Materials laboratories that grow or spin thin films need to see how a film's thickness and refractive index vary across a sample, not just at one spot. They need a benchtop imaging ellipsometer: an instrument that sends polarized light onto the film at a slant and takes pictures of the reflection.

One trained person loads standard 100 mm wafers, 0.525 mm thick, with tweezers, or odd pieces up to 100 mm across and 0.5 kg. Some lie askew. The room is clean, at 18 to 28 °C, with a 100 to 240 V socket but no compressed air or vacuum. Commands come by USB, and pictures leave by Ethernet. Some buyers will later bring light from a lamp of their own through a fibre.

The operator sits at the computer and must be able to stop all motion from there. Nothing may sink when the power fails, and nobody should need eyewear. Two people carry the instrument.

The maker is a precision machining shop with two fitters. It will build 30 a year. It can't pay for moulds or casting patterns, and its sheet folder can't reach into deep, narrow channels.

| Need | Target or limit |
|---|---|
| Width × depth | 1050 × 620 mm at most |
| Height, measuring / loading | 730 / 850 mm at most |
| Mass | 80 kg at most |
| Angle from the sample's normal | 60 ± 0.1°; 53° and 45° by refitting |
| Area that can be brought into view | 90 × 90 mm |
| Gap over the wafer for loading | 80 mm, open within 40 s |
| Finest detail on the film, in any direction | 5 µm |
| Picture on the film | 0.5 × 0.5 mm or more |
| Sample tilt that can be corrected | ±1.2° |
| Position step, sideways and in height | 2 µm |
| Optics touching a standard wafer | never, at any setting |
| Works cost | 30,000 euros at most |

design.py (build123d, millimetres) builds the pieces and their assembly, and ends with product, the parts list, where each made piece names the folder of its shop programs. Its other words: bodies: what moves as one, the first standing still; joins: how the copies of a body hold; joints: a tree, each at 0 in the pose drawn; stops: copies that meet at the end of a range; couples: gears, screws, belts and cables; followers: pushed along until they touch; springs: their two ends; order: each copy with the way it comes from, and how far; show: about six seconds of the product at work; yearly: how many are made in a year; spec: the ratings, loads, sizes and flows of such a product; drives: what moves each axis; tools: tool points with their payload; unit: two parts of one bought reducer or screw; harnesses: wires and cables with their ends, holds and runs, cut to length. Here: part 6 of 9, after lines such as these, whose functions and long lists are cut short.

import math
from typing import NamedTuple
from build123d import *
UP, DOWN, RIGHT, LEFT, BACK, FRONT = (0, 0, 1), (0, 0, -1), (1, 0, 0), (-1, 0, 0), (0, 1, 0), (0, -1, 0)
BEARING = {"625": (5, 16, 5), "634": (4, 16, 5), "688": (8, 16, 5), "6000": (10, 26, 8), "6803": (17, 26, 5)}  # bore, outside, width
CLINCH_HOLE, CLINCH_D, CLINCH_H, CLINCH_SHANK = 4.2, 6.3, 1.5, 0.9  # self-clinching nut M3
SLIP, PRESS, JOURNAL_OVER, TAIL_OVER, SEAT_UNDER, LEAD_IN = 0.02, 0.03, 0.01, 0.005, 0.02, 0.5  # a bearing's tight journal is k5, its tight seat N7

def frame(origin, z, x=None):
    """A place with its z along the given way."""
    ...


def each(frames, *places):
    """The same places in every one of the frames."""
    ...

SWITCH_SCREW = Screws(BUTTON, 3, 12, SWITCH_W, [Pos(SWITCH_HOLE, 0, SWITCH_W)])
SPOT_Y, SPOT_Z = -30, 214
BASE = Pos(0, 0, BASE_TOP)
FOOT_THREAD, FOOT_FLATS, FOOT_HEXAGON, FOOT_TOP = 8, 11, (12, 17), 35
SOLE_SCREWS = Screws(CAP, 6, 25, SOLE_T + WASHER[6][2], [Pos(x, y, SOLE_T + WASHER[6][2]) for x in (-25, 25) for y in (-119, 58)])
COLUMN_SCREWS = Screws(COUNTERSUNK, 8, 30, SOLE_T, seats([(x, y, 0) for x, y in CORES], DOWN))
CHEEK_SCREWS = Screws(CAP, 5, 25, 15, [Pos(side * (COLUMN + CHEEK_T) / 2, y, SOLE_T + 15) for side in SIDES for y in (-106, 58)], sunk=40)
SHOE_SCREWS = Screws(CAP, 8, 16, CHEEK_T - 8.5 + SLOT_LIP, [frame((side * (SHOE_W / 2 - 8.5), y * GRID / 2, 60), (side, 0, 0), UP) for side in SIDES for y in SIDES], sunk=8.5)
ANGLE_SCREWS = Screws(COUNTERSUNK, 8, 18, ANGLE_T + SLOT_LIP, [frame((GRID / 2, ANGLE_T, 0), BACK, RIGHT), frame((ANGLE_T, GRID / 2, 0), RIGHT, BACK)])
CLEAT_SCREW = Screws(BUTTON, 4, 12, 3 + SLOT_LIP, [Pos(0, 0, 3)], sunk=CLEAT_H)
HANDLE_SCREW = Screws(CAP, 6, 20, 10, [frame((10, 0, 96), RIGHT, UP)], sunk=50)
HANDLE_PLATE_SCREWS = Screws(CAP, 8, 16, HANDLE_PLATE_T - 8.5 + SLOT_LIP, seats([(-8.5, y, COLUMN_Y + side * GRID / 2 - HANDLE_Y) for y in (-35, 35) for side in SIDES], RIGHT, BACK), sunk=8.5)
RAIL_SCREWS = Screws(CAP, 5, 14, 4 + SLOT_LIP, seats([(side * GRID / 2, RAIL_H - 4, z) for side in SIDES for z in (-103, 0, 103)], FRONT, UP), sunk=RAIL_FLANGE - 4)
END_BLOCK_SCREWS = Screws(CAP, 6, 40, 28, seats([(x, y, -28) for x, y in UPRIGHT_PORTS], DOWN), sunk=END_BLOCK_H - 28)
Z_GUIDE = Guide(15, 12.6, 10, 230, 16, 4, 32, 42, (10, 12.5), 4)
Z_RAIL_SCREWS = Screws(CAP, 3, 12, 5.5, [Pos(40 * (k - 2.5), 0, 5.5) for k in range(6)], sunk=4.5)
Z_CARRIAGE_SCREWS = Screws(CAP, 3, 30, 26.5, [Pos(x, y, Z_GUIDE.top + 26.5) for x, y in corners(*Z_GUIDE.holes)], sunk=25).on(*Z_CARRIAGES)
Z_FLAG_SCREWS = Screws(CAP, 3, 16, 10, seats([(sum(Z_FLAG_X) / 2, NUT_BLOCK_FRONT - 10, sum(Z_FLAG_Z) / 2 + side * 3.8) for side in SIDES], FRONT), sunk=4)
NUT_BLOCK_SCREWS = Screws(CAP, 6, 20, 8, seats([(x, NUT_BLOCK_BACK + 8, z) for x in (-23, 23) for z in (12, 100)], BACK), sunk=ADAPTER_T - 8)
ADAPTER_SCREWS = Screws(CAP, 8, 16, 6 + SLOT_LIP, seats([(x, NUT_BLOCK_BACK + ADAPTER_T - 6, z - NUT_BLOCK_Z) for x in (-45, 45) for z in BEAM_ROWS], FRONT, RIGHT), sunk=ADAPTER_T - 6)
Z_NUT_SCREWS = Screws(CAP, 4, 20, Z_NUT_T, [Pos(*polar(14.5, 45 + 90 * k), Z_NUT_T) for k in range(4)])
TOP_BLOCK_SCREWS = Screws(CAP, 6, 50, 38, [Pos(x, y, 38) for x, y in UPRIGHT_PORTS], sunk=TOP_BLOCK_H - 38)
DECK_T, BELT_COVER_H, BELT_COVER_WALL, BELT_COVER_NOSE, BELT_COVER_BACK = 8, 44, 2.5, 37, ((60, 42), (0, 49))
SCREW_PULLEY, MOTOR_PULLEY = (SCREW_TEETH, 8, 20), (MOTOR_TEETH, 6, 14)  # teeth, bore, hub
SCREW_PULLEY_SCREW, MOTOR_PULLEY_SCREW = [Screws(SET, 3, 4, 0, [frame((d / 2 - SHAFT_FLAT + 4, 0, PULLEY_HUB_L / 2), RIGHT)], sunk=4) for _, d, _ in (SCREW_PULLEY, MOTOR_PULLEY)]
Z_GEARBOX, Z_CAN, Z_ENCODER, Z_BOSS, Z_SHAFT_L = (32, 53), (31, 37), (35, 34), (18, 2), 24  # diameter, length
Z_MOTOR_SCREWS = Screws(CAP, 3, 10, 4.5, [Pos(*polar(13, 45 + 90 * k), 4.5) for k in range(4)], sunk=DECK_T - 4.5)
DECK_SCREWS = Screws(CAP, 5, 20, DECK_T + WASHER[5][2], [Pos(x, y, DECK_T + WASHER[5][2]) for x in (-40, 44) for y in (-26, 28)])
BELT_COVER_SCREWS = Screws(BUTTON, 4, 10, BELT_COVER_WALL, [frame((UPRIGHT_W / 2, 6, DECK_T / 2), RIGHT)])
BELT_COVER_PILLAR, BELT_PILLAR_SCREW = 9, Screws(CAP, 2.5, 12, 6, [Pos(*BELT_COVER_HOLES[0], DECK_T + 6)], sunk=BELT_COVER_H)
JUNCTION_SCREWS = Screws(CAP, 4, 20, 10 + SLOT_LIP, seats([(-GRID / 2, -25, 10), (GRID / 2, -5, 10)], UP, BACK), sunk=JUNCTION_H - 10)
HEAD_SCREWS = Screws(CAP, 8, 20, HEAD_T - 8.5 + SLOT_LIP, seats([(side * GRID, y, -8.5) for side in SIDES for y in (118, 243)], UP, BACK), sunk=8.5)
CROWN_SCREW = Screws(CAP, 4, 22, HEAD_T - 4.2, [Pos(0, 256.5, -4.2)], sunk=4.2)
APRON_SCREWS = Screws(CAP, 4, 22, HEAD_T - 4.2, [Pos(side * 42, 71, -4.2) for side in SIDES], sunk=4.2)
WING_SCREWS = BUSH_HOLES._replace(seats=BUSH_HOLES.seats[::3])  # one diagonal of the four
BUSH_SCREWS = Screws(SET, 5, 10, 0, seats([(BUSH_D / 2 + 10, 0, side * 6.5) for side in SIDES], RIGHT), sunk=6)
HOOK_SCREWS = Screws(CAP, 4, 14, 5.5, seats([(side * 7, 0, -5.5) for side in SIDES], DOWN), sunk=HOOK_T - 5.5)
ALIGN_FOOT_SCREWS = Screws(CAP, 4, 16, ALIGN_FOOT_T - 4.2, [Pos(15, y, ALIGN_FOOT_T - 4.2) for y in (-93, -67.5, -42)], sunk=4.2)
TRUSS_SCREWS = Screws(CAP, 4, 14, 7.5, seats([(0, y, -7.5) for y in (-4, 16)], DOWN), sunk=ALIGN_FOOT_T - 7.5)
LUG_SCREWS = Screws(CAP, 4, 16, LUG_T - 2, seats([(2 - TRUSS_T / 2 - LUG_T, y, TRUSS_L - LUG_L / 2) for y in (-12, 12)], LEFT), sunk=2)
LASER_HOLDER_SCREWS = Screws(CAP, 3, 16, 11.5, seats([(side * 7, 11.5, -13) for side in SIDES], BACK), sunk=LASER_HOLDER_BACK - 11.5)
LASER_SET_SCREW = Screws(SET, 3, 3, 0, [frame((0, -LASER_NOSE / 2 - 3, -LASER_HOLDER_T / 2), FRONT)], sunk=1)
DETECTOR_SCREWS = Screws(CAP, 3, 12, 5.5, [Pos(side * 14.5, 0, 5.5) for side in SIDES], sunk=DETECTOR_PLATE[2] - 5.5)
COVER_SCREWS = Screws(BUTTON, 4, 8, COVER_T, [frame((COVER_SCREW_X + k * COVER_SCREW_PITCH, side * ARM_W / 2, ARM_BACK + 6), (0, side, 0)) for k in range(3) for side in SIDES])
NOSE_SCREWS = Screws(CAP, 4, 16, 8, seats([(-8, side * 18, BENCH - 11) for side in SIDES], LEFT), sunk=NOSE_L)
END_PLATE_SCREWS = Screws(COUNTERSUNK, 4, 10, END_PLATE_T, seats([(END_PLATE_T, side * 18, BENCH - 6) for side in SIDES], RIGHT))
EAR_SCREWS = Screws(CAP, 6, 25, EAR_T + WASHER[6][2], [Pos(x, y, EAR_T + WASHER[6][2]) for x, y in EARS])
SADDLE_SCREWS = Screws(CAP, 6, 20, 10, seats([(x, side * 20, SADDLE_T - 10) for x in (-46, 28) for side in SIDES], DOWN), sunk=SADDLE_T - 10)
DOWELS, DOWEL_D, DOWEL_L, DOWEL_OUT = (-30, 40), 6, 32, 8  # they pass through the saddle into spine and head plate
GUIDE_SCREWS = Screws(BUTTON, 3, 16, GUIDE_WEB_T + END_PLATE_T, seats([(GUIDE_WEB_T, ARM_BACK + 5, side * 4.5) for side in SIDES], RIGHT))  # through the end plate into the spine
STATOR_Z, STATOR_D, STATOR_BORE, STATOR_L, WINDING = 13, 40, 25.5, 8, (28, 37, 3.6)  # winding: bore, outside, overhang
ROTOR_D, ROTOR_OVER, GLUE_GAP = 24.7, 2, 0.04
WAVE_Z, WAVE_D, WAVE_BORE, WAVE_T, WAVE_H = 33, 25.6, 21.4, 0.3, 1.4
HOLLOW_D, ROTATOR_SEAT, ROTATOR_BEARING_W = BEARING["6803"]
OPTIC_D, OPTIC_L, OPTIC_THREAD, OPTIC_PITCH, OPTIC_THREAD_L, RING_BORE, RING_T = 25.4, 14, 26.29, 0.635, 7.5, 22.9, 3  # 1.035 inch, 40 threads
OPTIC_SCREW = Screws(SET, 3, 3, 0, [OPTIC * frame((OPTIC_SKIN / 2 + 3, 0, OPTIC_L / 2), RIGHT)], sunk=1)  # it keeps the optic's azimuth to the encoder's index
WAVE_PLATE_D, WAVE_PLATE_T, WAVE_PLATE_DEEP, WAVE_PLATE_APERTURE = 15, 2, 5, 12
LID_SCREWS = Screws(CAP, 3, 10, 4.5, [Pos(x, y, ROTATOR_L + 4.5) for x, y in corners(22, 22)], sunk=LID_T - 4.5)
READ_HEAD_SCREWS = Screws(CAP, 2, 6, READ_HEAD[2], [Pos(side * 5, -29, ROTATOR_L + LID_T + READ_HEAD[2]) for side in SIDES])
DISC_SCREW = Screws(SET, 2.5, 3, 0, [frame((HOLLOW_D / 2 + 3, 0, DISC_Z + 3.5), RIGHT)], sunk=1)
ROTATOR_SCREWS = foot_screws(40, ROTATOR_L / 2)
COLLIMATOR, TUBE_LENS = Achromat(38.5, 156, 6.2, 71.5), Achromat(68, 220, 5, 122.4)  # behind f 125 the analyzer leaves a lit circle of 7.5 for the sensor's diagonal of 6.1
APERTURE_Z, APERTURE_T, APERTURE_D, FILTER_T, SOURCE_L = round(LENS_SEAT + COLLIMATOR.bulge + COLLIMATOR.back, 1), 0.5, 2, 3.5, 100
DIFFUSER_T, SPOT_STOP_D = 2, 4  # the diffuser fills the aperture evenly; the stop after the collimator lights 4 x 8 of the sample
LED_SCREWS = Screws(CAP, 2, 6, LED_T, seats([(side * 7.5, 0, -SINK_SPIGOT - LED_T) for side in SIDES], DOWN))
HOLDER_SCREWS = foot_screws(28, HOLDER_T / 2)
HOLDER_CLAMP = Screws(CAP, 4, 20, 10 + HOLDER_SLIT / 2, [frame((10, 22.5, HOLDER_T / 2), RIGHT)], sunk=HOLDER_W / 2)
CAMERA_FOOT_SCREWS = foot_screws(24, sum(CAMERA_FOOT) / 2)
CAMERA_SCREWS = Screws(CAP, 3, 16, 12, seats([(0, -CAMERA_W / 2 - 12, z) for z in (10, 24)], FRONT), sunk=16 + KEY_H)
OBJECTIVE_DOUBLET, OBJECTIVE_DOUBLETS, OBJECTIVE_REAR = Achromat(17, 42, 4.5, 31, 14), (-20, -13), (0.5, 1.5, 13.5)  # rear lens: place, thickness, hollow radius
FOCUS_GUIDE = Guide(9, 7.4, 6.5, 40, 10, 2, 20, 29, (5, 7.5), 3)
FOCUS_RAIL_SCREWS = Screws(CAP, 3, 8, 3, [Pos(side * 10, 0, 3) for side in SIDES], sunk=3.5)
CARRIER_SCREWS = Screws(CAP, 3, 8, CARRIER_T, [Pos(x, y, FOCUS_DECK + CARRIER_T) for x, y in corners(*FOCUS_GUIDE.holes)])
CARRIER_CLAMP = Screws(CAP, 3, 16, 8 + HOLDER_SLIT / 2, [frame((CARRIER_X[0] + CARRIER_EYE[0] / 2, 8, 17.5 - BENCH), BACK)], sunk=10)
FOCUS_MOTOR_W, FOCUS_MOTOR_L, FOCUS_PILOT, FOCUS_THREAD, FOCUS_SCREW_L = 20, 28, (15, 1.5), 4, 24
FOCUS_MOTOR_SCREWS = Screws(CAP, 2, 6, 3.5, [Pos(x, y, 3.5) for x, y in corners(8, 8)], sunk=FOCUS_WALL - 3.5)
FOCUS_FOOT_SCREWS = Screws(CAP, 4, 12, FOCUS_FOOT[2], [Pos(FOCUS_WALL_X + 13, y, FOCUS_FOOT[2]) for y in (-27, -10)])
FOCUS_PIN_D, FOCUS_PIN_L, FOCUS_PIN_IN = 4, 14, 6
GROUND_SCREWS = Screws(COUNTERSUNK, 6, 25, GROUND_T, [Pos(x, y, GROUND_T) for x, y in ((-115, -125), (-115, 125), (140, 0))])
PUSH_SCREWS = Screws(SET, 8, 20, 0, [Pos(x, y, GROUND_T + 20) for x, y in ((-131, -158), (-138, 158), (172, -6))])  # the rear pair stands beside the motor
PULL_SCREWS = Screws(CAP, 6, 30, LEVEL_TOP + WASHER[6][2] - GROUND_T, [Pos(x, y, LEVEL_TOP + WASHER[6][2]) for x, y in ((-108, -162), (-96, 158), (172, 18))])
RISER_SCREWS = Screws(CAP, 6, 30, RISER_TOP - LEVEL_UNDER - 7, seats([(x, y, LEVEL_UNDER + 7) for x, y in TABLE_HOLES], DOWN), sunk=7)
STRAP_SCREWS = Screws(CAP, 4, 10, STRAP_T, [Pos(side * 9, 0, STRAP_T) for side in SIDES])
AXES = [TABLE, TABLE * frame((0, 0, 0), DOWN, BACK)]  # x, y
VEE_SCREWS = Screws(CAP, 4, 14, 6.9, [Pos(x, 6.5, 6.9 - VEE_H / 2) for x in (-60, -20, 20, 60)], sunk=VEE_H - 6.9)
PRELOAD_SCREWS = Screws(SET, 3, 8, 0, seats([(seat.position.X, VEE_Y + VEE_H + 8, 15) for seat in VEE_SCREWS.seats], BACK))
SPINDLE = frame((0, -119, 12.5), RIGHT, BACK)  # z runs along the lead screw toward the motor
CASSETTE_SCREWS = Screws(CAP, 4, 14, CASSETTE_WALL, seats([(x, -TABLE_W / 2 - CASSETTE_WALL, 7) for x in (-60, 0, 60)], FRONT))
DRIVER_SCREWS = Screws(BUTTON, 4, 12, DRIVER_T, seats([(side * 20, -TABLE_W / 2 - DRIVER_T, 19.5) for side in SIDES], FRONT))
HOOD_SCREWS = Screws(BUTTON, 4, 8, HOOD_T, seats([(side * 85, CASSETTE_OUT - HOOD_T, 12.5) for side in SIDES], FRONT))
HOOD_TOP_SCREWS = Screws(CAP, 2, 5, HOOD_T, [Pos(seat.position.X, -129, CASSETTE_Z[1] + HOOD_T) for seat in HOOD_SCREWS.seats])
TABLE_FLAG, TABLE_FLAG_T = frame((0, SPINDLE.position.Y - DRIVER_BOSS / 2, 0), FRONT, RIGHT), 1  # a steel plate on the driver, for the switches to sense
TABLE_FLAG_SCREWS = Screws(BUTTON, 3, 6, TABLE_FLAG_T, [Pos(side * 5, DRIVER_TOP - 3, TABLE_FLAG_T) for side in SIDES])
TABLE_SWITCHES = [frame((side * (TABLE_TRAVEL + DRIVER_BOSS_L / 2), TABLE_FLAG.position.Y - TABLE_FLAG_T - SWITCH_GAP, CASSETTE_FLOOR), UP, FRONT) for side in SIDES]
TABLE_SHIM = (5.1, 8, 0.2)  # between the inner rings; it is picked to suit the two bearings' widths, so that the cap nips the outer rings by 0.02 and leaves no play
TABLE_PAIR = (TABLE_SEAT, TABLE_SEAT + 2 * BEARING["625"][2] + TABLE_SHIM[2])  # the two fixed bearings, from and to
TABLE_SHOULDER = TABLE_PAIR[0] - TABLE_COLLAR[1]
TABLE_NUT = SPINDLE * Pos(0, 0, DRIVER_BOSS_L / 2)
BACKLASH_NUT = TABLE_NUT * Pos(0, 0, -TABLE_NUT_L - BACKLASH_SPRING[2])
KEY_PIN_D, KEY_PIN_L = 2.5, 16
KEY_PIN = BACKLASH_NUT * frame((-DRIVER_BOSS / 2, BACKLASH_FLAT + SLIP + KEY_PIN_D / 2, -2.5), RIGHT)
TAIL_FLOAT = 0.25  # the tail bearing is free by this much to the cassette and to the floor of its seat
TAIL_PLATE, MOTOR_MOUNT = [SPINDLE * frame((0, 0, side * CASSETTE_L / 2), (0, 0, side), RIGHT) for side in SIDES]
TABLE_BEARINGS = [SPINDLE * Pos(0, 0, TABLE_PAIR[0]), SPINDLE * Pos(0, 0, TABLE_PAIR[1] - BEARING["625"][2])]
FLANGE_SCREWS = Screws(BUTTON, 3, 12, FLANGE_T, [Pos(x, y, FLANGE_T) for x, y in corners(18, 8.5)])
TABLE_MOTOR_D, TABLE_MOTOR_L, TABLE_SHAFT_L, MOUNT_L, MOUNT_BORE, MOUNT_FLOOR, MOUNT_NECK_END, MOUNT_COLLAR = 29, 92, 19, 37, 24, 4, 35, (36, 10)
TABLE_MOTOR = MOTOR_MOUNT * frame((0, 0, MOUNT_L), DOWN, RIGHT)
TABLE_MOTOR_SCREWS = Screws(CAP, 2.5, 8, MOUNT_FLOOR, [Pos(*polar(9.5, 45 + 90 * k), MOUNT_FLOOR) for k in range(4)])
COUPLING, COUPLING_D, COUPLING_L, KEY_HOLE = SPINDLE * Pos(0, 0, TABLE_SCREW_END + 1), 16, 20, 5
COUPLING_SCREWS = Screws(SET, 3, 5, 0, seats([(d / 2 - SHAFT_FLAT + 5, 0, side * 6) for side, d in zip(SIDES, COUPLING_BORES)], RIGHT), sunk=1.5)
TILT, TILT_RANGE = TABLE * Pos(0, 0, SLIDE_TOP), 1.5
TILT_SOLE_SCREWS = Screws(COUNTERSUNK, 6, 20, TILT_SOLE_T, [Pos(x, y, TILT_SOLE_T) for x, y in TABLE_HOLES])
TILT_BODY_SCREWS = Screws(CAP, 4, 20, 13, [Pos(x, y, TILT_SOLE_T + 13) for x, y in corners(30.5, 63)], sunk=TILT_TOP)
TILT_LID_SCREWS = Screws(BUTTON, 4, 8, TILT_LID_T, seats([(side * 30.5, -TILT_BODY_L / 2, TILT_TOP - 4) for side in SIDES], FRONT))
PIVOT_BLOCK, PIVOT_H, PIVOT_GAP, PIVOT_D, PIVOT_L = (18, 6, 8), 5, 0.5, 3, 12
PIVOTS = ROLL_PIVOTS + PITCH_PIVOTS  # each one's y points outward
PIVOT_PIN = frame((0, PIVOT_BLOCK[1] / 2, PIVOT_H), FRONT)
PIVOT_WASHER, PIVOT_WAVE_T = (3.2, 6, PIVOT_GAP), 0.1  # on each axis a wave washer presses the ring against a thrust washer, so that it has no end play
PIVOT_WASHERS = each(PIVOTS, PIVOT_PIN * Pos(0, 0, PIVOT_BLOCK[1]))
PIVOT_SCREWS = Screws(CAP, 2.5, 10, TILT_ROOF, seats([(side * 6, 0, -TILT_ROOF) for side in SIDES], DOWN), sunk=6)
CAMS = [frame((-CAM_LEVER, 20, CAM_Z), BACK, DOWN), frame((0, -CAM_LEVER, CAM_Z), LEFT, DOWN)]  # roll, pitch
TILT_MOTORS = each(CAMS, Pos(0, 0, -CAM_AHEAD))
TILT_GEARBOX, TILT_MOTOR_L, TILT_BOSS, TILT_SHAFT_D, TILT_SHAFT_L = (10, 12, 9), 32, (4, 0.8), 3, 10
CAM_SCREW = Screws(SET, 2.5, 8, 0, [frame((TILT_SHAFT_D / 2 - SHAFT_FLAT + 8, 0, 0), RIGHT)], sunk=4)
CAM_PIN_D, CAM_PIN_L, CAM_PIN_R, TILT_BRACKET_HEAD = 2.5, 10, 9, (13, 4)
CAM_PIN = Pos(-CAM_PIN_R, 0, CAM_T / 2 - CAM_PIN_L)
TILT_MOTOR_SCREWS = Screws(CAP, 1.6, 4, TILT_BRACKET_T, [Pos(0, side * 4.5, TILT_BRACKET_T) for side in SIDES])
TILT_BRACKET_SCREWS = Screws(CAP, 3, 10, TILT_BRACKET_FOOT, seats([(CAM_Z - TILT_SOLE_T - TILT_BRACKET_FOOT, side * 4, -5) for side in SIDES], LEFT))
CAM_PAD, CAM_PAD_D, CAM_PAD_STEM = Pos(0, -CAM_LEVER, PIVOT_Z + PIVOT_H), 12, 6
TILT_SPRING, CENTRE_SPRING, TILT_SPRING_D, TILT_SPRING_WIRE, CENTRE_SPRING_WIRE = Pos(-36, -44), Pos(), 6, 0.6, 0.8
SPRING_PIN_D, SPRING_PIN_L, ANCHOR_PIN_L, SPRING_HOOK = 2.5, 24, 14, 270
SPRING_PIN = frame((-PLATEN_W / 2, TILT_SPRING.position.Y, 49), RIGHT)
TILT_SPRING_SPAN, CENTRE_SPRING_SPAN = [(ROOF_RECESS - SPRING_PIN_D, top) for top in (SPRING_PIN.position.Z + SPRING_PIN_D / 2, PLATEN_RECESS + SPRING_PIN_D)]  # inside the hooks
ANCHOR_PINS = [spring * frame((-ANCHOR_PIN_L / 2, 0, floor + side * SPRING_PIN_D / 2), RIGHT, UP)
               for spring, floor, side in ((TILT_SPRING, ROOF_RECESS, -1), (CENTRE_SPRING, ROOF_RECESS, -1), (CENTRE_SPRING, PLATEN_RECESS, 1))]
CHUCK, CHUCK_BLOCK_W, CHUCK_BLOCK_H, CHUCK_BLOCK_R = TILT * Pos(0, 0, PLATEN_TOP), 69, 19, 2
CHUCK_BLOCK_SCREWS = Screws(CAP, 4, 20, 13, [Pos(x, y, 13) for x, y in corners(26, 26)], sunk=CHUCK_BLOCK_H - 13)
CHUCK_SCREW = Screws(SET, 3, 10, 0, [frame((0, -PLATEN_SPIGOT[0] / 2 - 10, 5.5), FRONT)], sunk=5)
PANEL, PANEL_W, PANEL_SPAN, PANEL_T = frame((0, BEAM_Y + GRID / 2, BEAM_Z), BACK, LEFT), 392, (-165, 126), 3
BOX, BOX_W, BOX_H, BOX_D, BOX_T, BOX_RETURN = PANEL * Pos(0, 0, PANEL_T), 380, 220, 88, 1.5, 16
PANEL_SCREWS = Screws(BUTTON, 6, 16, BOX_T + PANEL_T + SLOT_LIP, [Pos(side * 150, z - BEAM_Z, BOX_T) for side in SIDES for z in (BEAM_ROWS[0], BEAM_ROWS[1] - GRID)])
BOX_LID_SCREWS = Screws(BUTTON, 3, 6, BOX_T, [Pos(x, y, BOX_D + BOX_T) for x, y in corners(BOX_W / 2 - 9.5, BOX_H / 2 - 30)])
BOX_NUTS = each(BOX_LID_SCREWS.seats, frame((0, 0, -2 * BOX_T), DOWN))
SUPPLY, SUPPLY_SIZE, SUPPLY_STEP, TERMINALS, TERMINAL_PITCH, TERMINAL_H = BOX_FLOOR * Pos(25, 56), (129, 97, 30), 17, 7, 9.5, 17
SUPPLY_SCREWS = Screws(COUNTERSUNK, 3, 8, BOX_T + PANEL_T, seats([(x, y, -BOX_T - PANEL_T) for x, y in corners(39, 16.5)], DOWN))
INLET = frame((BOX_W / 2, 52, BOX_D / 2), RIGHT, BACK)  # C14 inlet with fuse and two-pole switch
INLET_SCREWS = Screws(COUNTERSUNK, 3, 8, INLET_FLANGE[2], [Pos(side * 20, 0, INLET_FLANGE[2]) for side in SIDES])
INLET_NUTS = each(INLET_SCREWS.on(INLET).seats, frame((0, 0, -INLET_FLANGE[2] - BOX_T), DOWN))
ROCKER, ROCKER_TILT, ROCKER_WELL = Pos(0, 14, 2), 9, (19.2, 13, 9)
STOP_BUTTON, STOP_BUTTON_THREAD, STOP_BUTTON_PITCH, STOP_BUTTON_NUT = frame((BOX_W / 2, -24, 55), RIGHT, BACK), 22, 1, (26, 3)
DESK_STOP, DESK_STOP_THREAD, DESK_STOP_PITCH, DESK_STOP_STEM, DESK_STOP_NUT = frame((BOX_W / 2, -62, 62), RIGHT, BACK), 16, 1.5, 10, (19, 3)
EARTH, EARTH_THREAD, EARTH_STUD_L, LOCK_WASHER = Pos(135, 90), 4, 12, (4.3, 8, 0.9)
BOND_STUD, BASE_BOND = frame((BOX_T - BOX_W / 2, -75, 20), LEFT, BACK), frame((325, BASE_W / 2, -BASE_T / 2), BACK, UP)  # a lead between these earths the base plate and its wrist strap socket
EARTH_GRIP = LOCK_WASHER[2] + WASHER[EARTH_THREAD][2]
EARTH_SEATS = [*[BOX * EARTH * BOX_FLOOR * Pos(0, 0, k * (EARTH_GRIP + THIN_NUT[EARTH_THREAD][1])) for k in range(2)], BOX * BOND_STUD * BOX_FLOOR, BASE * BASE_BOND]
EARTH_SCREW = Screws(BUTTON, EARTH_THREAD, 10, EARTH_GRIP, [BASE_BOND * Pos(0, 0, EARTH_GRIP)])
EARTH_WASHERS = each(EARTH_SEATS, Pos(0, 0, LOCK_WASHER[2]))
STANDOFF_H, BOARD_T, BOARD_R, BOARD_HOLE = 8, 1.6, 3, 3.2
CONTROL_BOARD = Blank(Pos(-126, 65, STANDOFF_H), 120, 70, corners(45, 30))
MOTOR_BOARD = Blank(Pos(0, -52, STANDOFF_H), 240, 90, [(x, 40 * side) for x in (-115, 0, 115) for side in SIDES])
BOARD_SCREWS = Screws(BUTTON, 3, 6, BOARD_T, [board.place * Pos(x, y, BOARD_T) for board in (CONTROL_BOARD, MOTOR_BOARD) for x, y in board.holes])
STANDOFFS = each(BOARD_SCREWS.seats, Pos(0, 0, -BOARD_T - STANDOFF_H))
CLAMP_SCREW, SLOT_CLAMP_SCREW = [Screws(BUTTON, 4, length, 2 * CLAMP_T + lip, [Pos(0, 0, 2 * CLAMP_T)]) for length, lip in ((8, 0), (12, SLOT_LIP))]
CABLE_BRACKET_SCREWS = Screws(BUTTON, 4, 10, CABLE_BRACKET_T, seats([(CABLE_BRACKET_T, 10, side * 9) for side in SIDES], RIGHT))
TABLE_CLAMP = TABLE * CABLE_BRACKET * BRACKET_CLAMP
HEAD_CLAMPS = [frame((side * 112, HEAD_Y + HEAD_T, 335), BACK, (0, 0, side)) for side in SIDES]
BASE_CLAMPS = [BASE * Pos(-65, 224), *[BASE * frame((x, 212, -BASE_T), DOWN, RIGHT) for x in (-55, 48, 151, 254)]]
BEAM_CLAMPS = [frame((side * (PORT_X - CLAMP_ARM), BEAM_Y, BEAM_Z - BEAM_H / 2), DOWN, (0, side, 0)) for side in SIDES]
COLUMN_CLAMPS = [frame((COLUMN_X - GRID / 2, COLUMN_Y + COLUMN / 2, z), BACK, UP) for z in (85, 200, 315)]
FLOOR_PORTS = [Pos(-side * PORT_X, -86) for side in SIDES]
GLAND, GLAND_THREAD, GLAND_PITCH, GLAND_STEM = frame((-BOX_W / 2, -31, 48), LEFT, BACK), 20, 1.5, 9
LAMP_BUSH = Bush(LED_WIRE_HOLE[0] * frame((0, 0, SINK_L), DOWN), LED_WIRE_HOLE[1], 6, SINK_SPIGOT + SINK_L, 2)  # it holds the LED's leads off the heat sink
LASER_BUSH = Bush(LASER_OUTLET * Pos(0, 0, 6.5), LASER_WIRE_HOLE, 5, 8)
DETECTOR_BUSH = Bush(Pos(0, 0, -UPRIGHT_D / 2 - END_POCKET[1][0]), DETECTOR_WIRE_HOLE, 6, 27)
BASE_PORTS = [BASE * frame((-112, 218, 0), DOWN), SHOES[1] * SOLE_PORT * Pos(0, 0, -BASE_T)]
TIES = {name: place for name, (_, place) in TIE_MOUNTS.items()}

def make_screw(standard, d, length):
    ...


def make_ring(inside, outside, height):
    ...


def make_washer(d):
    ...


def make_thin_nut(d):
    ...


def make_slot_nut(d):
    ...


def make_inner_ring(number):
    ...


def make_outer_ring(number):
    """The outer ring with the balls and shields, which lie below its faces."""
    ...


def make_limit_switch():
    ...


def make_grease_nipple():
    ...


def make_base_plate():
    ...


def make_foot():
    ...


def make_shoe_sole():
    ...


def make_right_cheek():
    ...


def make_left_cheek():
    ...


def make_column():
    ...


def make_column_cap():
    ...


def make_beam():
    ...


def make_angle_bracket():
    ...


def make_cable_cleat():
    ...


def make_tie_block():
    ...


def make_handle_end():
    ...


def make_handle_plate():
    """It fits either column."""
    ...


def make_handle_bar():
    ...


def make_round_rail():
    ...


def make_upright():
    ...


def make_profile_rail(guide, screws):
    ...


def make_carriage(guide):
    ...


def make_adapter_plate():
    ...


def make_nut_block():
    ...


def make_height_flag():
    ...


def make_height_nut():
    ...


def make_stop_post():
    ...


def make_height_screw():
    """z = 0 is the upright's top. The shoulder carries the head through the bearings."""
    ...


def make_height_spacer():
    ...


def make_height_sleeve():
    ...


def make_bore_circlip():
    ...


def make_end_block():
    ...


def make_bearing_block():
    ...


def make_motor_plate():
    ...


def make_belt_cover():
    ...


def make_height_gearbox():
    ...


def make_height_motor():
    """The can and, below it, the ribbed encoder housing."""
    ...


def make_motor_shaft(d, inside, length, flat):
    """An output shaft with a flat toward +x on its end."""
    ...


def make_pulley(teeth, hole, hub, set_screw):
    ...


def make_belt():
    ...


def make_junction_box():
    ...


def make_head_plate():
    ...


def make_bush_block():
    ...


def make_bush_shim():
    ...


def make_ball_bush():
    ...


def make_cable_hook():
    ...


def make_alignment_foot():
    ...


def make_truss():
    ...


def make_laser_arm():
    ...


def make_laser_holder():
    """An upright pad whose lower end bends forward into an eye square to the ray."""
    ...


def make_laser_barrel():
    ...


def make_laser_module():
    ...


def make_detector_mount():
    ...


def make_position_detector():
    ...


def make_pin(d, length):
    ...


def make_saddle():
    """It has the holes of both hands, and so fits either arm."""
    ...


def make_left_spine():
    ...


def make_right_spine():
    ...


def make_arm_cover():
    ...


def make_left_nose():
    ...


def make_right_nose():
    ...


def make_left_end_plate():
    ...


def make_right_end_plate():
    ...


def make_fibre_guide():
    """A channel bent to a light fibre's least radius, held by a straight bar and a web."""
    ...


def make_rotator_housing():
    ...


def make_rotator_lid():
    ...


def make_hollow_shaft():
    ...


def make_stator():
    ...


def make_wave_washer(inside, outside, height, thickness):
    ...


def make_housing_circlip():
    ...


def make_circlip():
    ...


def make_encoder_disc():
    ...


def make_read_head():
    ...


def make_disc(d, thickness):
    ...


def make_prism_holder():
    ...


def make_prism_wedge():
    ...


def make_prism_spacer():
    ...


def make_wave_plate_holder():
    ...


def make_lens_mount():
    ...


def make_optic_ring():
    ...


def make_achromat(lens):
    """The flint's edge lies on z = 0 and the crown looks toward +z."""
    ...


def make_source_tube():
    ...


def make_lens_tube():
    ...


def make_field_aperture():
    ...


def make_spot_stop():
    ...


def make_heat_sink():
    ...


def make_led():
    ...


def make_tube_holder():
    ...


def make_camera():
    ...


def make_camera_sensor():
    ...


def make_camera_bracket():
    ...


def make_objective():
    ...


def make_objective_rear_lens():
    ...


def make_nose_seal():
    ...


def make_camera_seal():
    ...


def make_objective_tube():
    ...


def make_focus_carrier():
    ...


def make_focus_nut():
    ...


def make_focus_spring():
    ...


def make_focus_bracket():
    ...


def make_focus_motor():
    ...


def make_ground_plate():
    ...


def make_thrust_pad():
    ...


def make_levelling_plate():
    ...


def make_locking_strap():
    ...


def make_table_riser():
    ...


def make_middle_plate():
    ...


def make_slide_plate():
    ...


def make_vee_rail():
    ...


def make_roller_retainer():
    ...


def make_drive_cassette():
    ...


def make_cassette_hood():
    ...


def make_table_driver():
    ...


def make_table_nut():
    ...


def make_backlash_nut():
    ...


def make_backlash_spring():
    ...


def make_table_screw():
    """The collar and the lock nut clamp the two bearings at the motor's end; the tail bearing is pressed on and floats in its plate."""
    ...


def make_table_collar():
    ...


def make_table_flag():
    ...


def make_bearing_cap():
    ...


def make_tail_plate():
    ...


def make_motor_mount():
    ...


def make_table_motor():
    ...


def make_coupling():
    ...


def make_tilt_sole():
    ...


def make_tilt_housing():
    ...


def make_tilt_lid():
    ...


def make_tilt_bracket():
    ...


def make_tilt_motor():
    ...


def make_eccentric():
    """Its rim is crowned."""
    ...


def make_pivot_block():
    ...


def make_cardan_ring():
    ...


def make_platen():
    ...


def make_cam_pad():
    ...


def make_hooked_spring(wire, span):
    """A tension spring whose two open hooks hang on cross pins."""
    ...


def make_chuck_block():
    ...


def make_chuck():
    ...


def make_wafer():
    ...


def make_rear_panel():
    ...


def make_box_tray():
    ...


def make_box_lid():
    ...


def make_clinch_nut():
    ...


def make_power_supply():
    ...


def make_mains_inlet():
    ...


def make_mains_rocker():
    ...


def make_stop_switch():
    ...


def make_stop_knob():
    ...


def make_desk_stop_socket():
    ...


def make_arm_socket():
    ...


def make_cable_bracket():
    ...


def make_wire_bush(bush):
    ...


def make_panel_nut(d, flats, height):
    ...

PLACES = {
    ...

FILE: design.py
    "Drive cassette": AXES,
    "Cassette screw": CASSETTE_SCREWS.on(*AXES).seats,
    "Cassette hood": AXES,
    "Hood screw": HOOD_SCREWS.on(*AXES).seats,
    "Hood top screw": HOOD_TOP_SCREWS.on(*AXES).seats,
    "Table limit switch": each(AXES, *TABLE_SWITCHES),
    "Table switch screw": SWITCH_SCREW.on(*TABLE_SWITCHES).on(*AXES).seats,
    "Table driver": AXES,
    "Driver screw": DRIVER_SCREWS.on(*AXES).seats,
    "Table nut": each(AXES, TABLE_NUT),
    "Backlash spring": each(AXES, BACKLASH_NUT),
    "Backlash nut": each(AXES, BACKLASH_NUT),
    "Key pin": each(AXES, KEY_PIN),
    "Table flag": each(AXES, TABLE_FLAG),
    "Table flag screw": TABLE_FLAG_SCREWS.on(TABLE_FLAG).on(*AXES).seats,
    "Table lead screw": each(AXES, SPINDLE),
    "Table collar": each(AXES, SPINDLE * Pos(0, 0, TABLE_SHOULDER)),
    "Table bearing outer": each(AXES, *TABLE_BEARINGS),
    "Table bearing inner": each(AXES, *TABLE_BEARINGS),
    "Table bearing shim": each(AXES, TABLE_BEARINGS[1] * Pos(0, 0, -TABLE_SHIM[2])),
    "Table tail outer": each(AXES, TAIL_PLATE * Pos(0, 0, TAIL_FLOAT)),
    "Table tail inner": each(AXES, TAIL_PLATE * Pos(0, 0, TAIL_FLOAT)),
    "Bearing cap": each(AXES, MOTOR_MOUNT),
    "Table lock nut": each(AXES, SPINDLE * Pos(0, 0, TABLE_PAIR[1])),
    "Tail plate": each(AXES, TAIL_PLATE),
    "Tail plate screw": FLANGE_SCREWS.on(TAIL_PLATE).on(*AXES).seats,
    "Coupling": each(AXES, COUPLING),
    "Coupling screw": COUPLING_SCREWS.on(COUPLING).on(*AXES).seats,
    "Motor mount": each(AXES, MOTOR_MOUNT),
    "Motor mount screw": FLANGE_SCREWS.on(MOTOR_MOUNT).on(*AXES).seats,
    "Table motor": each(AXES, TABLE_MOTOR),
    "Table motor shaft": each(AXES, TABLE_MOTOR),
    "Table motor screw": TABLE_MOTOR_SCREWS.on(TABLE_MOTOR).on(*AXES).seats,
    # tilt unit: the copies for roll come before those for pitch
    "Tilt sole": [TILT],
    "Tilt sole screw": TILT_SOLE_SCREWS.on(TILT).seats,
    "Tilt bracket": each([TILT], *TILT_MOTORS),
    "Tilt bracket screw": TILT_BRACKET_SCREWS.on(*TILT_MOTORS).on(TILT).seats,
    "Tilt motor": each([TILT], *TILT_MOTORS),
    "Tilt motor shaft": each([TILT], *TILT_MOTORS),
    "Tilt motor screw": TILT_MOTOR_SCREWS.on(*TILT_MOTORS).on(TILT).seats,
    "Eccentric": each([TILT], *CAMS),
    "Eccentric screw": CAM_SCREW.on(*CAMS).on(TILT).seats,
    "Cam stop pin": each([TILT], *each(CAMS, CAM_PIN)),
    "Tilt housing": [TILT],
    "Tilt housing screw": TILT_BODY_SCREWS.on(TILT).seats,
    "Tilt lid": [TILT],
    "Tilt lid screw": TILT_LID_SCREWS.on(TILT).seats,
    "Pivot block": each([TILT], *PIVOTS),
    "Pivot screw": PIVOT_SCREWS.on(*PIVOTS).on(TILT).seats,
    "Pivot pin": each([TILT], *each(PIVOTS, PIVOT_PIN)),
    "Pivot washer": each([TILT], *PIVOT_WASHERS[::2]),
    "Pivot wave washer": each([TILT], *PIVOT_WASHERS[1::2]),
    "Cardan ring": [TILT],
    "Platen": [TILT],
    "Cam pad": [TILT * CAM_PAD],
    "Tilt spring": [TILT * TILT_SPRING],
    "Centre spring": [TILT * CENTRE_SPRING],
    "Spring pin": [TILT * SPRING_PIN],
    "Anchor pin": each([TILT], *ANCHOR_PINS),
    "Chuck block": [CHUCK],
    "Chuck block screw": CHUCK_BLOCK_SCREWS.on(CHUCK).seats,
    "Chuck": [CHUCK],
    "Chuck screw": CHUCK_SCREW.on(CHUCK).seats,
    "Wafer": [Pos(0, SPOT_Y, SPOT_Z)],
    # rear panel and electronics box
    "Rear panel": [PANEL],
    "Panel screw": PANEL_SCREWS.on(BOX).seats,
    "Panel slot nut": PANEL_SCREWS.on(BOX).nuts,
    "Box tray": [BOX],
    "Box lid": [BOX],
    "Box lid screw": BOX_LID_SCREWS.on(BOX).seats,
    "Clinch nut": each([BOX], *BOX_NUTS, *INLET_NUTS),
    "Standoff": each([BOX], *STANDOFFS),
    "Earth stud": each([BOX], EARTH, BOND_STUD),
    "Earth lock washer": EARTH_SEATS,
    "Earth washer": EARTH_WASHERS,
    "Earth nut": each(EARTH_SEATS[:3], Pos(0, 0, EARTH_GRIP)),
    "Earth screw": EARTH_SCREW.on(BASE).seats,
    "Power supply": [BOX * SUPPLY],
    "Supply screw": SUPPLY_SCREWS.on(BOX * SUPPLY).seats,
    "Mains inlet": [BOX * INLET],
    "Mains rocker": [BOX * INLET * ROCKER * Rot(0, -ROCKER_TILT, 0)],
    "Inlet screw": INLET_SCREWS.on(BOX * INLET).seats,
    "Stop switch": [BOX * STOP_BUTTON],
    "Stop knob": [BOX * STOP_BUTTON],
    "Stop switch nut": [BOX * STOP_BUTTON * frame((0, 0, -BOX_T), DOWN)],
    "Desk stop socket": [BOX * DESK_STOP],
    "Desk stop nut": [BOX * DESK_STOP * frame((0, 0, -BOX_T), DOWN)],
    "Control board": [BOX * CONTROL_BOARD.place],
    "Motor board": [BOX * MOTOR_BOARD.place],
    "Board screw": BOARD_SCREWS.on(BOX).seats,
    # wiring
    "Snap bushing": each([BOX], *FLOOR_PORTS),
    "Cable gland": [BOX * GLAND],
    "Gland nut": [BOX * GLAND * frame((0, 0, -BOX_T), DOWN)],
    "Base cable bush": BASE_PORTS,
    "Cable clamp": [*HEAD_CLAMPS, TABLE_CLAMP, *BASE_CLAMPS, *BEAM_CLAMPS, *COLUMN_CLAMPS],
    "Cable clamp screw": CLAMP_SCREW.on(*HEAD_CLAMPS, TABLE_CLAMP, *BASE_CLAMPS).seats,
    "Slot clamp screw": SLOT_CLAMP_SCREW.on(*BEAM_CLAMPS, *COLUMN_CLAMPS).seats,
    "Beam clamp nut": SLOT_CLAMP_SCREW.on(*each(BEAM_CLAMPS, Rot(0, 0, 90))).nuts,
    "Column clamp nut": SLOT_CLAMP_SCREW.on(*COLUMN_CLAMPS).nuts,
    "Tie mount": list(TIES.values()),
}

if __name__ == "__main__":
    base_plate = make_base_plate()
    foot = make_foot()
    foot_nut = make_thin_nut(FOOT_THREAD)
    shoe_sole = make_shoe_sole()
    left_cheek = make_left_cheek()
    right_cheek = make_right_cheek()
    sole_screw = make_screw(*SOLE_SCREWS.size)
    sole_washer = make_washer(SOLE_SCREWS.d)
    cheek_screw = make_screw(*CHEEK_SCREWS.size)
    shoe_screw = make_screw(*SHOE_SCREWS.size)
    shoe_slot_nut = make_slot_nut(SHOE_SCREWS.d)
    column = make_column()
    column_screw = make_screw(*COLUMN_SCREWS.size)
    column_cap = make_column_cap()
    beam = make_beam()
    angle_bracket = make_angle_bracket()
    angle_screw = make_screw(*ANGLE_SCREWS.size)
    beam_slot_nut = make_slot_nut(ANGLE_SCREWS.d)
    column_slot_nut = make_slot_nut(ANGLE_SCREWS.d)
    cable_cleat = make_cable_cleat()
    tie_block = make_tie_block()
    cleat_screw = make_screw(*CLEAT_SCREW.size)
    cleat_slot_nut = make_slot_nut(CLEAT_SCREW.d)
    handle_plate = make_handle_plate()
    handle_plate_screw = make_screw(*HANDLE_PLATE_SCREWS.size)
    handle_end = make_handle_end()
    handle_bar = make_handle_bar()
    handle_screw = make_screw(*HANDLE_SCREW.size)
    handle_slot_nut = make_slot_nut(HANDLE_PLATE_SCREWS.d)
    round_rail = make_round_rail()
    rail_screw = make_screw(*RAIL_SCREWS.size)
    rail_slot_nut = make_slot_nut(RAIL_SCREWS.d)
    adapter_plate = make_adapter_plate()
    adapter_screw = make_screw(*ADAPTER_SCREWS.size)
    adapter_slot_nut = make_slot_nut(ADAPTER_SCREWS.d)
    nut_block = make_nut_block()
    nut_block_screw = make_screw(*NUT_BLOCK_SCREWS.size)
    height_nut = make_height_nut()

    height_nut_screw = make_screw(*Z_NUT_SCREWS.size)
    grease_nipple = make_grease_nipple()
    stop_post = make_stop_post()
    height_flag = make_height_flag()
    height_flag_screw = make_screw(*Z_FLAG_SCREWS.size)
    height_carriage = make_carriage(Z_GUIDE)
    height_carriage_screw = make_screw(*Z_CARRIAGE_SCREWS.size)
    upright = make_upright()
    height_rail = make_profile_rail(Z_GUIDE, Z_RAIL_SCREWS)
    height_rail_screw = make_screw(*Z_RAIL_SCREWS.size)
    height_limit_switch = make_limit_switch()
    height_switch_screw = make_screw(*SWITCH_SCREW.size)
    end_block = make_end_block()
    end_block_screw = make_screw(*END_BLOCK_SCREWS.size)
    tail_bearing_outer = make_outer_ring("688")
    tail_bearing_inner = make_inner_ring("688")
    bearing_block = make_bearing_block()
    bearing_block_screw = make_screw(*TOP_BLOCK_SCREWS.size)
    height_bearing_outer = make_outer_ring("6000")
    height_bearing_inner = make_inner_ring("6000")
    height_spacer = make_height_spacer()
    height_sleeve = make_height_sleeve()
    height_circlip = make_bore_circlip()
    height_lead_screw = make_height_screw()
    height_lock_nut = make_thin_nut(10)
    motor_plate = make_motor_plate()
    motor_plate_screw = make_screw(*DECK_SCREWS.size)
    motor_plate_washer = make_washer(DECK_SCREWS.d)
    height_gearbox = make_height_gearbox()
    height_motor = make_height_motor()
    height_motor_shaft = make_motor_shaft(MOTOR_PULLEY[1], Z_SHAFT_L / 2, Z_SHAFT_L, Z_SHAFT_L - DECK_T)
    height_motor_screw = make_screw(*Z_MOTOR_SCREWS.size)
    large_pulley = make_pulley(*SCREW_PULLEY, SCREW_PULLEY_SCREW)
    large_pulley_screw = make_screw(*SCREW_PULLEY_SCREW.size)
    small_pulley = make_pulley(*MOTOR_PULLEY, MOTOR_PULLEY_SCREW)
    small_pulley_screw = make_screw(*MOTOR_PULLEY_SCREW.size)
    belt = make_belt()
    belt_cover = make_belt_cover()
    belt_cover_screw = make_screw(*BELT_COVER_SCREWS.size)
    belt_pillar_screw = make_screw(*BELT_PILLAR_SCREW.size)
    junction_box = make_junction_box()
    junction_screw = make_screw(*JUNCTION_SCREWS.size)
    junction_slot_nut = make_slot_nut(JUNCTION_SCREWS.d)
    head_plate = make_head_plate()
    head_screw = make_screw(*HEAD_SCREWS.size)
    head_slot_nut = make_slot_nut(HEAD_SCREWS.d)
    crown_screw = make_screw(*CROWN_SCREW.size)
    apron_screw = make_screw(*APRON_SCREWS.size)
    bush_block = make_bush_block()
    ball_bush = make_ball_bush()
    bush_set_screw = make_screw(*BUSH_SCREWS.size)
    bush_shim = make_bush_shim()
    wing_screw = make_screw(*WING_SCREWS.size)
    cable_hook = make_cable_hook()
    hook_screw = make_screw(*HOOK_SCREWS.size)
    alignment_foot = make_alignment_foot()
    alignment_foot_screw = make_screw(*ALIGN_FOOT_SCREWS.size)
    truss = make_truss()
    truss_screw = make_screw(*TRUSS_SCREWS.size)
    laser_arm = make_laser_arm()
    laser_arm_screw = make_screw(*LUG_SCREWS.size)
    laser_holder = make_laser_holder()
    laser_holder_screw = make_screw(*LASER_HOLDER_SCREWS.size)
    laser_barrel = make_laser_barrel()
    laser_wire_bush = make_wire_bush(LASER_BUSH)
    laser_set_screw = make_screw(*LASER_SET_SCREW.size)
    laser_module = make_laser_module()
    detector_mount = make_detector_mount()
    detector_wire_bush = make_wire_bush(DETECTOR_BUSH)
    detector_screw = make_screw(*DETECTOR_SCREWS.size)
    position_detector = make_position_detector()
    saddle = make_saddle()
    saddle_screw = make_screw(*SADDLE_SCREWS.size)
    arm_socket = make_arm_socket()
    arm_dowel = make_pin(DOWEL_D, DOWEL_L)
    ear_screw = make_screw(*EAR_SCREWS.size)
    ear_washer = make_washer(EAR_SCREWS.d)
    left_spine = make_left_spine()
    right_spine = make_right_spine()
    arm_cover = make_arm_cover()
    arm_cover_screw = make_screw(*COVER_SCREWS.size)
    left_nose = make_left_nose()
    right_nose = make_right_nose()
    nose_screw = make_screw(*NOSE_SCREWS.size)
    left_end_plate = make_left_end_plate()
    right_end_plate = make_right_end_plate()
    end_plate_screw = make_screw(*END_PLATE_SCREWS.size)
    fibre_guide = make_fibre_guide()
    fibre_guide_screw = make_screw(*GUIDE_SCREWS.size)
    rotator_housing = make_rotator_housing()
    housing_circlip = make_housing_circlip()
    rotator_foot_screw = make_screw(*ROTATOR_SCREWS.size)
    rotator_lid = make_rotator_lid()
    rotator_lid_screw = make_screw(*LID_SCREWS.size)
    hollow_shaft = make_hollow_shaft()
    rotator_bearing_outer = make_outer_ring("6803")
    rotator_bearing_inner = make_inner_ring("6803")
    wave_spring = make_wave_washer(WAVE_BORE, WAVE_D, WAVE_H, WAVE_T)
    shaft_circlip = make_circlip()
    rotator_stator = make_stator()
    rotator_rotor = make_ring(HOLLOW_D + JOURNAL_OVER + GLUE_GAP, ROTOR_D, STATOR_L + 2 * ROTOR_OVER)
    encoder_disc = make_encoder_disc()
    encoder_disc_screw = make_screw(*DISC_SCREW.size)
    encoder_head = make_read_head()
    encoder_head_screw = make_screw(*READ_HEAD_SCREWS.size)
    wave_plate_holder = make_wave_plate_holder()
    wave_plate = make_disc(WAVE_PLATE_D, WAVE_PLATE_T)
    prism_holder = make_prism_holder()
    polarizing_prism = make_prism_wedge()
    prism_spacer = make_prism_spacer()
    optic_set_screw = make_screw(*OPTIC_SCREW.size)
    optic_ring = make_optic_ring()
    tube_holder = make_tube_holder()
    holder_foot_screw = make_screw(*HOLDER_SCREWS.size)
    holder_clamp_screw = make_screw(*HOLDER_CLAMP.size)
    source_tube = make_source_tube()
    lens_mount = make_lens_mount()
    collimator_lens = make_achromat(COLLIMATOR)
    spot_stop = make_spot_stop()
    field_aperture = make_field_aperture()
    diffuser = make_disc(OPTIC_D, DIFFUSER_T)
    band_filter = make_disc(OPTIC_D, FILTER_T)
    heat_sink = make_heat_sink()
    lamp_wire_bush = make_wire_bush(LAMP_BUSH)
    source_led = make_led()
    led_screw = make_screw(*LED_SCREWS.size)
    lens_tube = make_lens_tube()
    tube_lens = make_achromat(TUBE_LENS)
    camera = make_camera()
    camera_sensor = make_camera_sensor()
    camera_seal = make_camera_seal()
    camera_bracket = make_camera_bracket()
    camera_screw = make_screw(*CAMERA_SCREWS.size)
    camera_foot_screw = make_screw(*CAMERA_FOOT_SCREWS.size)
    objective = make_objective()
    objective_doublet = make_achromat(OBJECTIVE_DOUBLET)
    objective_rear_lens = make_objective_rear_lens()
    objective_tube = make_objective_tube()
    nose_seal = make_nose_seal()
    focus_carrier = make_focus_carrier()
    carrier_screw = make_screw(*CARRIER_SCREWS.size)
    carrier_clamp_screw = make_screw(*CARRIER_CLAMP.size)
    focus_rail = make_profile_rail(FOCUS_GUIDE, FOCUS_RAIL_SCREWS)
    focus_carriage = make_carriage(FOCUS_GUIDE)
    focus_rail_screw = make_screw(*FOCUS_RAIL_SCREWS.size)
    focus_nut = make_focus_nut()
    focus_bracket = make_focus_bracket()
    focus_bracket_screw = make_screw(*FOCUS_FOOT_SCREWS.size)
    focus_motor = make_focus_motor()
    focus_spindle = make_pin(FOCUS_THREAD, FOCUS_MOTOR_L / 2 + FOCUS_SCREW_L)
    focus_motor_screw = make_screw(*FOCUS_MOTOR_SCREWS.size)
    focus_spring = make_focus_spring()
    focus_home_switch = make_limit_switch()
    focus_switch_screw = make_screw(*SWITCH_SCREW.size)
    focus_stop_pin = make_pin(FOCUS_PIN_D, FOCUS_PIN_L)
    ground_plate = make_ground_plate()
    thrust_pad = make_thrust_pad()
    ground_screw = make_screw(*GROUND_SCREWS.size)
    levelling_plate = make_levelling_plate()
    push_screw = make_screw(*PUSH_SCREWS.size)
    pull_screw = make_screw(*PULL_SCREWS.size)
    pull_washer = make_washer(PULL_SCREWS.d)
    locking_strap = make_locking_strap()
    strap_screw = make_screw(*STRAP_SCREWS.size)
    table_riser = make_table_riser()
    riser_screw = make_screw(*RISER_SCREWS.size)
    middle_plate = make_middle_plate()
    cable_bracket = make_cable_bracket()
    cable_bracket_screw = make_screw(*CABLE_BRACKET_SCREWS.size)
    slide_plate = make_slide_plate()
    inner_vee_rail = make_vee_rail()
    inner_rail_screw = make_screw(*VEE_SCREWS.size)
    outer_vee_rail = make_vee_rail()
    outer_rail_screw = make_screw(*VEE_SCREWS.size)
    roller_retainer = make_roller_retainer()
    preload_screw = make_screw(*PRELOAD_SCREWS.size)
    drive_cassette = make_drive_cassette()
    cassette_screw = make_screw(*CASSETTE_SCREWS.size)
    cassette_hood = make_cassette_hood()
    hood_screw = make_screw(*HOOD_SCREWS.size)
    hood_top_screw = make_screw(*HOOD_TOP_SCREWS.size)
    table_limit_switch = make_limit_switch()
    table_switch_screw = make_screw(*SWITCH_SCREW.size)
    table_driver = make_table_driver()
    driver_screw = make_screw(*DRIVER_SCREWS.size)
    table_nut = make_table_nut()
    backlash_spring = make_backlash_spring()
    backlash_nut = make_backlash_nut()
    key_pin = make_pin(KEY_PIN_D, KEY_PIN_L)
    table_flag = make_table_flag()
    table_flag_screw = make_screw(*TABLE_FLAG_SCREWS.size)
    table_lead_screw = make_table_screw()
    table_collar = make_table_collar()
    table_bearing_outer = make_outer_ring("625")
    table_bearing_inner = make_inner_ring("625")
    table_bearing_shim = make_ring(*TABLE_SHIM)
    table_tail_outer = make_outer_ring("634")
    table_tail_inner = make_inner_ring("634")
    bearing_cap = make_bearing_cap()
    table_lock_nut = make_thin_nut(5)
    tail_plate = make_tail_plate()
    tail_plate_screw = make_screw(*FLANGE_SCREWS.size)
    coupling = make_coupling()
    coupling_screw = make_screw(*COUPLING_SCREWS.size)
    motor_mount = make_motor_mount()
    motor_mount_screw = make_screw(*FLANGE_SCREWS.size)
    table_motor = make_table_motor()
    table_motor_shaft = make_motor_shaft(BEARING["625"][0], TABLE_SHAFT_L, TABLE_SHAFT_L, COUPLING_L / 2)
    table_motor_screw = make_screw(*TABLE_MOTOR_SCREWS.size)
    tilt_sole = make_tilt_sole()
    tilt_sole_screw = make_screw(*TILT_SOLE_SCREWS.size)
    tilt_bracket = make_tilt_bracket()
    tilt_bracket_screw = make_screw(*TILT_BRACKET_SCREWS.size)
    tilt_motor = make_tilt_motor()
    tilt_motor_shaft = make_motor_shaft(TILT_SHAFT_D, TILT_GEARBOX[2], TILT_SHAFT_L, TILT_SHAFT_L - 1)
    tilt_motor_screw = make_screw(*TILT_MOTOR_SCREWS.size)
    eccentric = make_eccentric()
    eccentric_screw = make_screw(*CAM_SCREW.size)
    cam_stop_pin = make_pin(CAM_PIN_D, CAM_PIN_L)
    tilt_housing = make_tilt_housing()
    tilt_housing_screw = make_screw(*TILT_BODY_SCREWS.size)
    tilt_lid = make_tilt_lid()
    tilt_lid_screw = make_screw(*TILT_LID_SCREWS.size)
    pivot_block = make_pivot_block()
    pivot_screw = make_screw(*PIVOT_SCREWS.size)
    pivot_pin = make_pin(PIVOT_D, PIVOT_L)
    pivot_washer = make_ring(*PIVOT_WASHER)
    pivot_wave_washer = make_wave_washer(*PIVOT_WASHER, PIVOT_WAVE_T)
    cardan_ring = make_cardan_ring()
    platen = make_platen()
    cam_pad = make_cam_pad()
    tilt_spring = make_hooked_spring(TILT_SPRING_WIRE, TILT_SPRING_SPAN)
    centre_spring = make_hooked_spring(CENTRE_SPRING_WIRE, CENTRE_SPRING_SPAN)
    spring_pin = make_pin(SPRING_PIN_D, SPRING_PIN_L)
    anchor_pin = make_pin(SPRING_PIN_D, ANCHOR_PIN_L)
    chuck_block = make_chuck_block()
    chuck_block_screw = make_screw(*CHUCK_BLOCK_SCREWS.size)
    chuck = make_chuck()
    chuck_screw = make_screw(*CHUCK_SCREW.size)
    wafer = make_wafer()
    rear_panel = make_rear_panel()
    panel_screw = make_screw(*PANEL_SCREWS.size)
    panel_slot_nut = make_slot_nut(PANEL_SCREWS.d)
    box_tray = make_box_tray()
    box_lid = make_box_lid()
    box_lid_screw = make_screw(*BOX_LID_SCREWS.size)
    clinch_nut = make_clinch_nut()
    standoff = make_ring(BOARD_SCREWS.d, CLINCH_HOLE, STANDOFF_H)
    earth_stud = make_disc(EARTH_THREAD, EARTH_STUD_L)
    earth_lock_washer = make_ring(*LOCK_WASHER)
    earth_washer = make_washer(EARTH_THREAD)
    earth_nut = make_thin_nut(EARTH_THREAD)
    earth_screw = make_screw(*EARTH_SCREW.size)
    power_supply = make_power_supply()
    supply_screw = make_screw(*SUPPLY_SCREWS.size)
    mains_inlet = make_mains_inlet()
    mains_rocker = make_mains_rocker()
    inlet_screw = make_screw(*INLET_SCREWS.size)
    stop_switch = make_stop_switch()
    stop_knob = make_stop_knob()
    stop_switch_nut = make_panel_nut(STOP_BUTTON_THREAD, *STOP_BUTTON_NUT)
    desk_stop_socket = make_desk_stop_socket()
    desk_stop_nut = make_panel_nut(DESK_STOP_THREAD, *DESK_STOP_NUT)
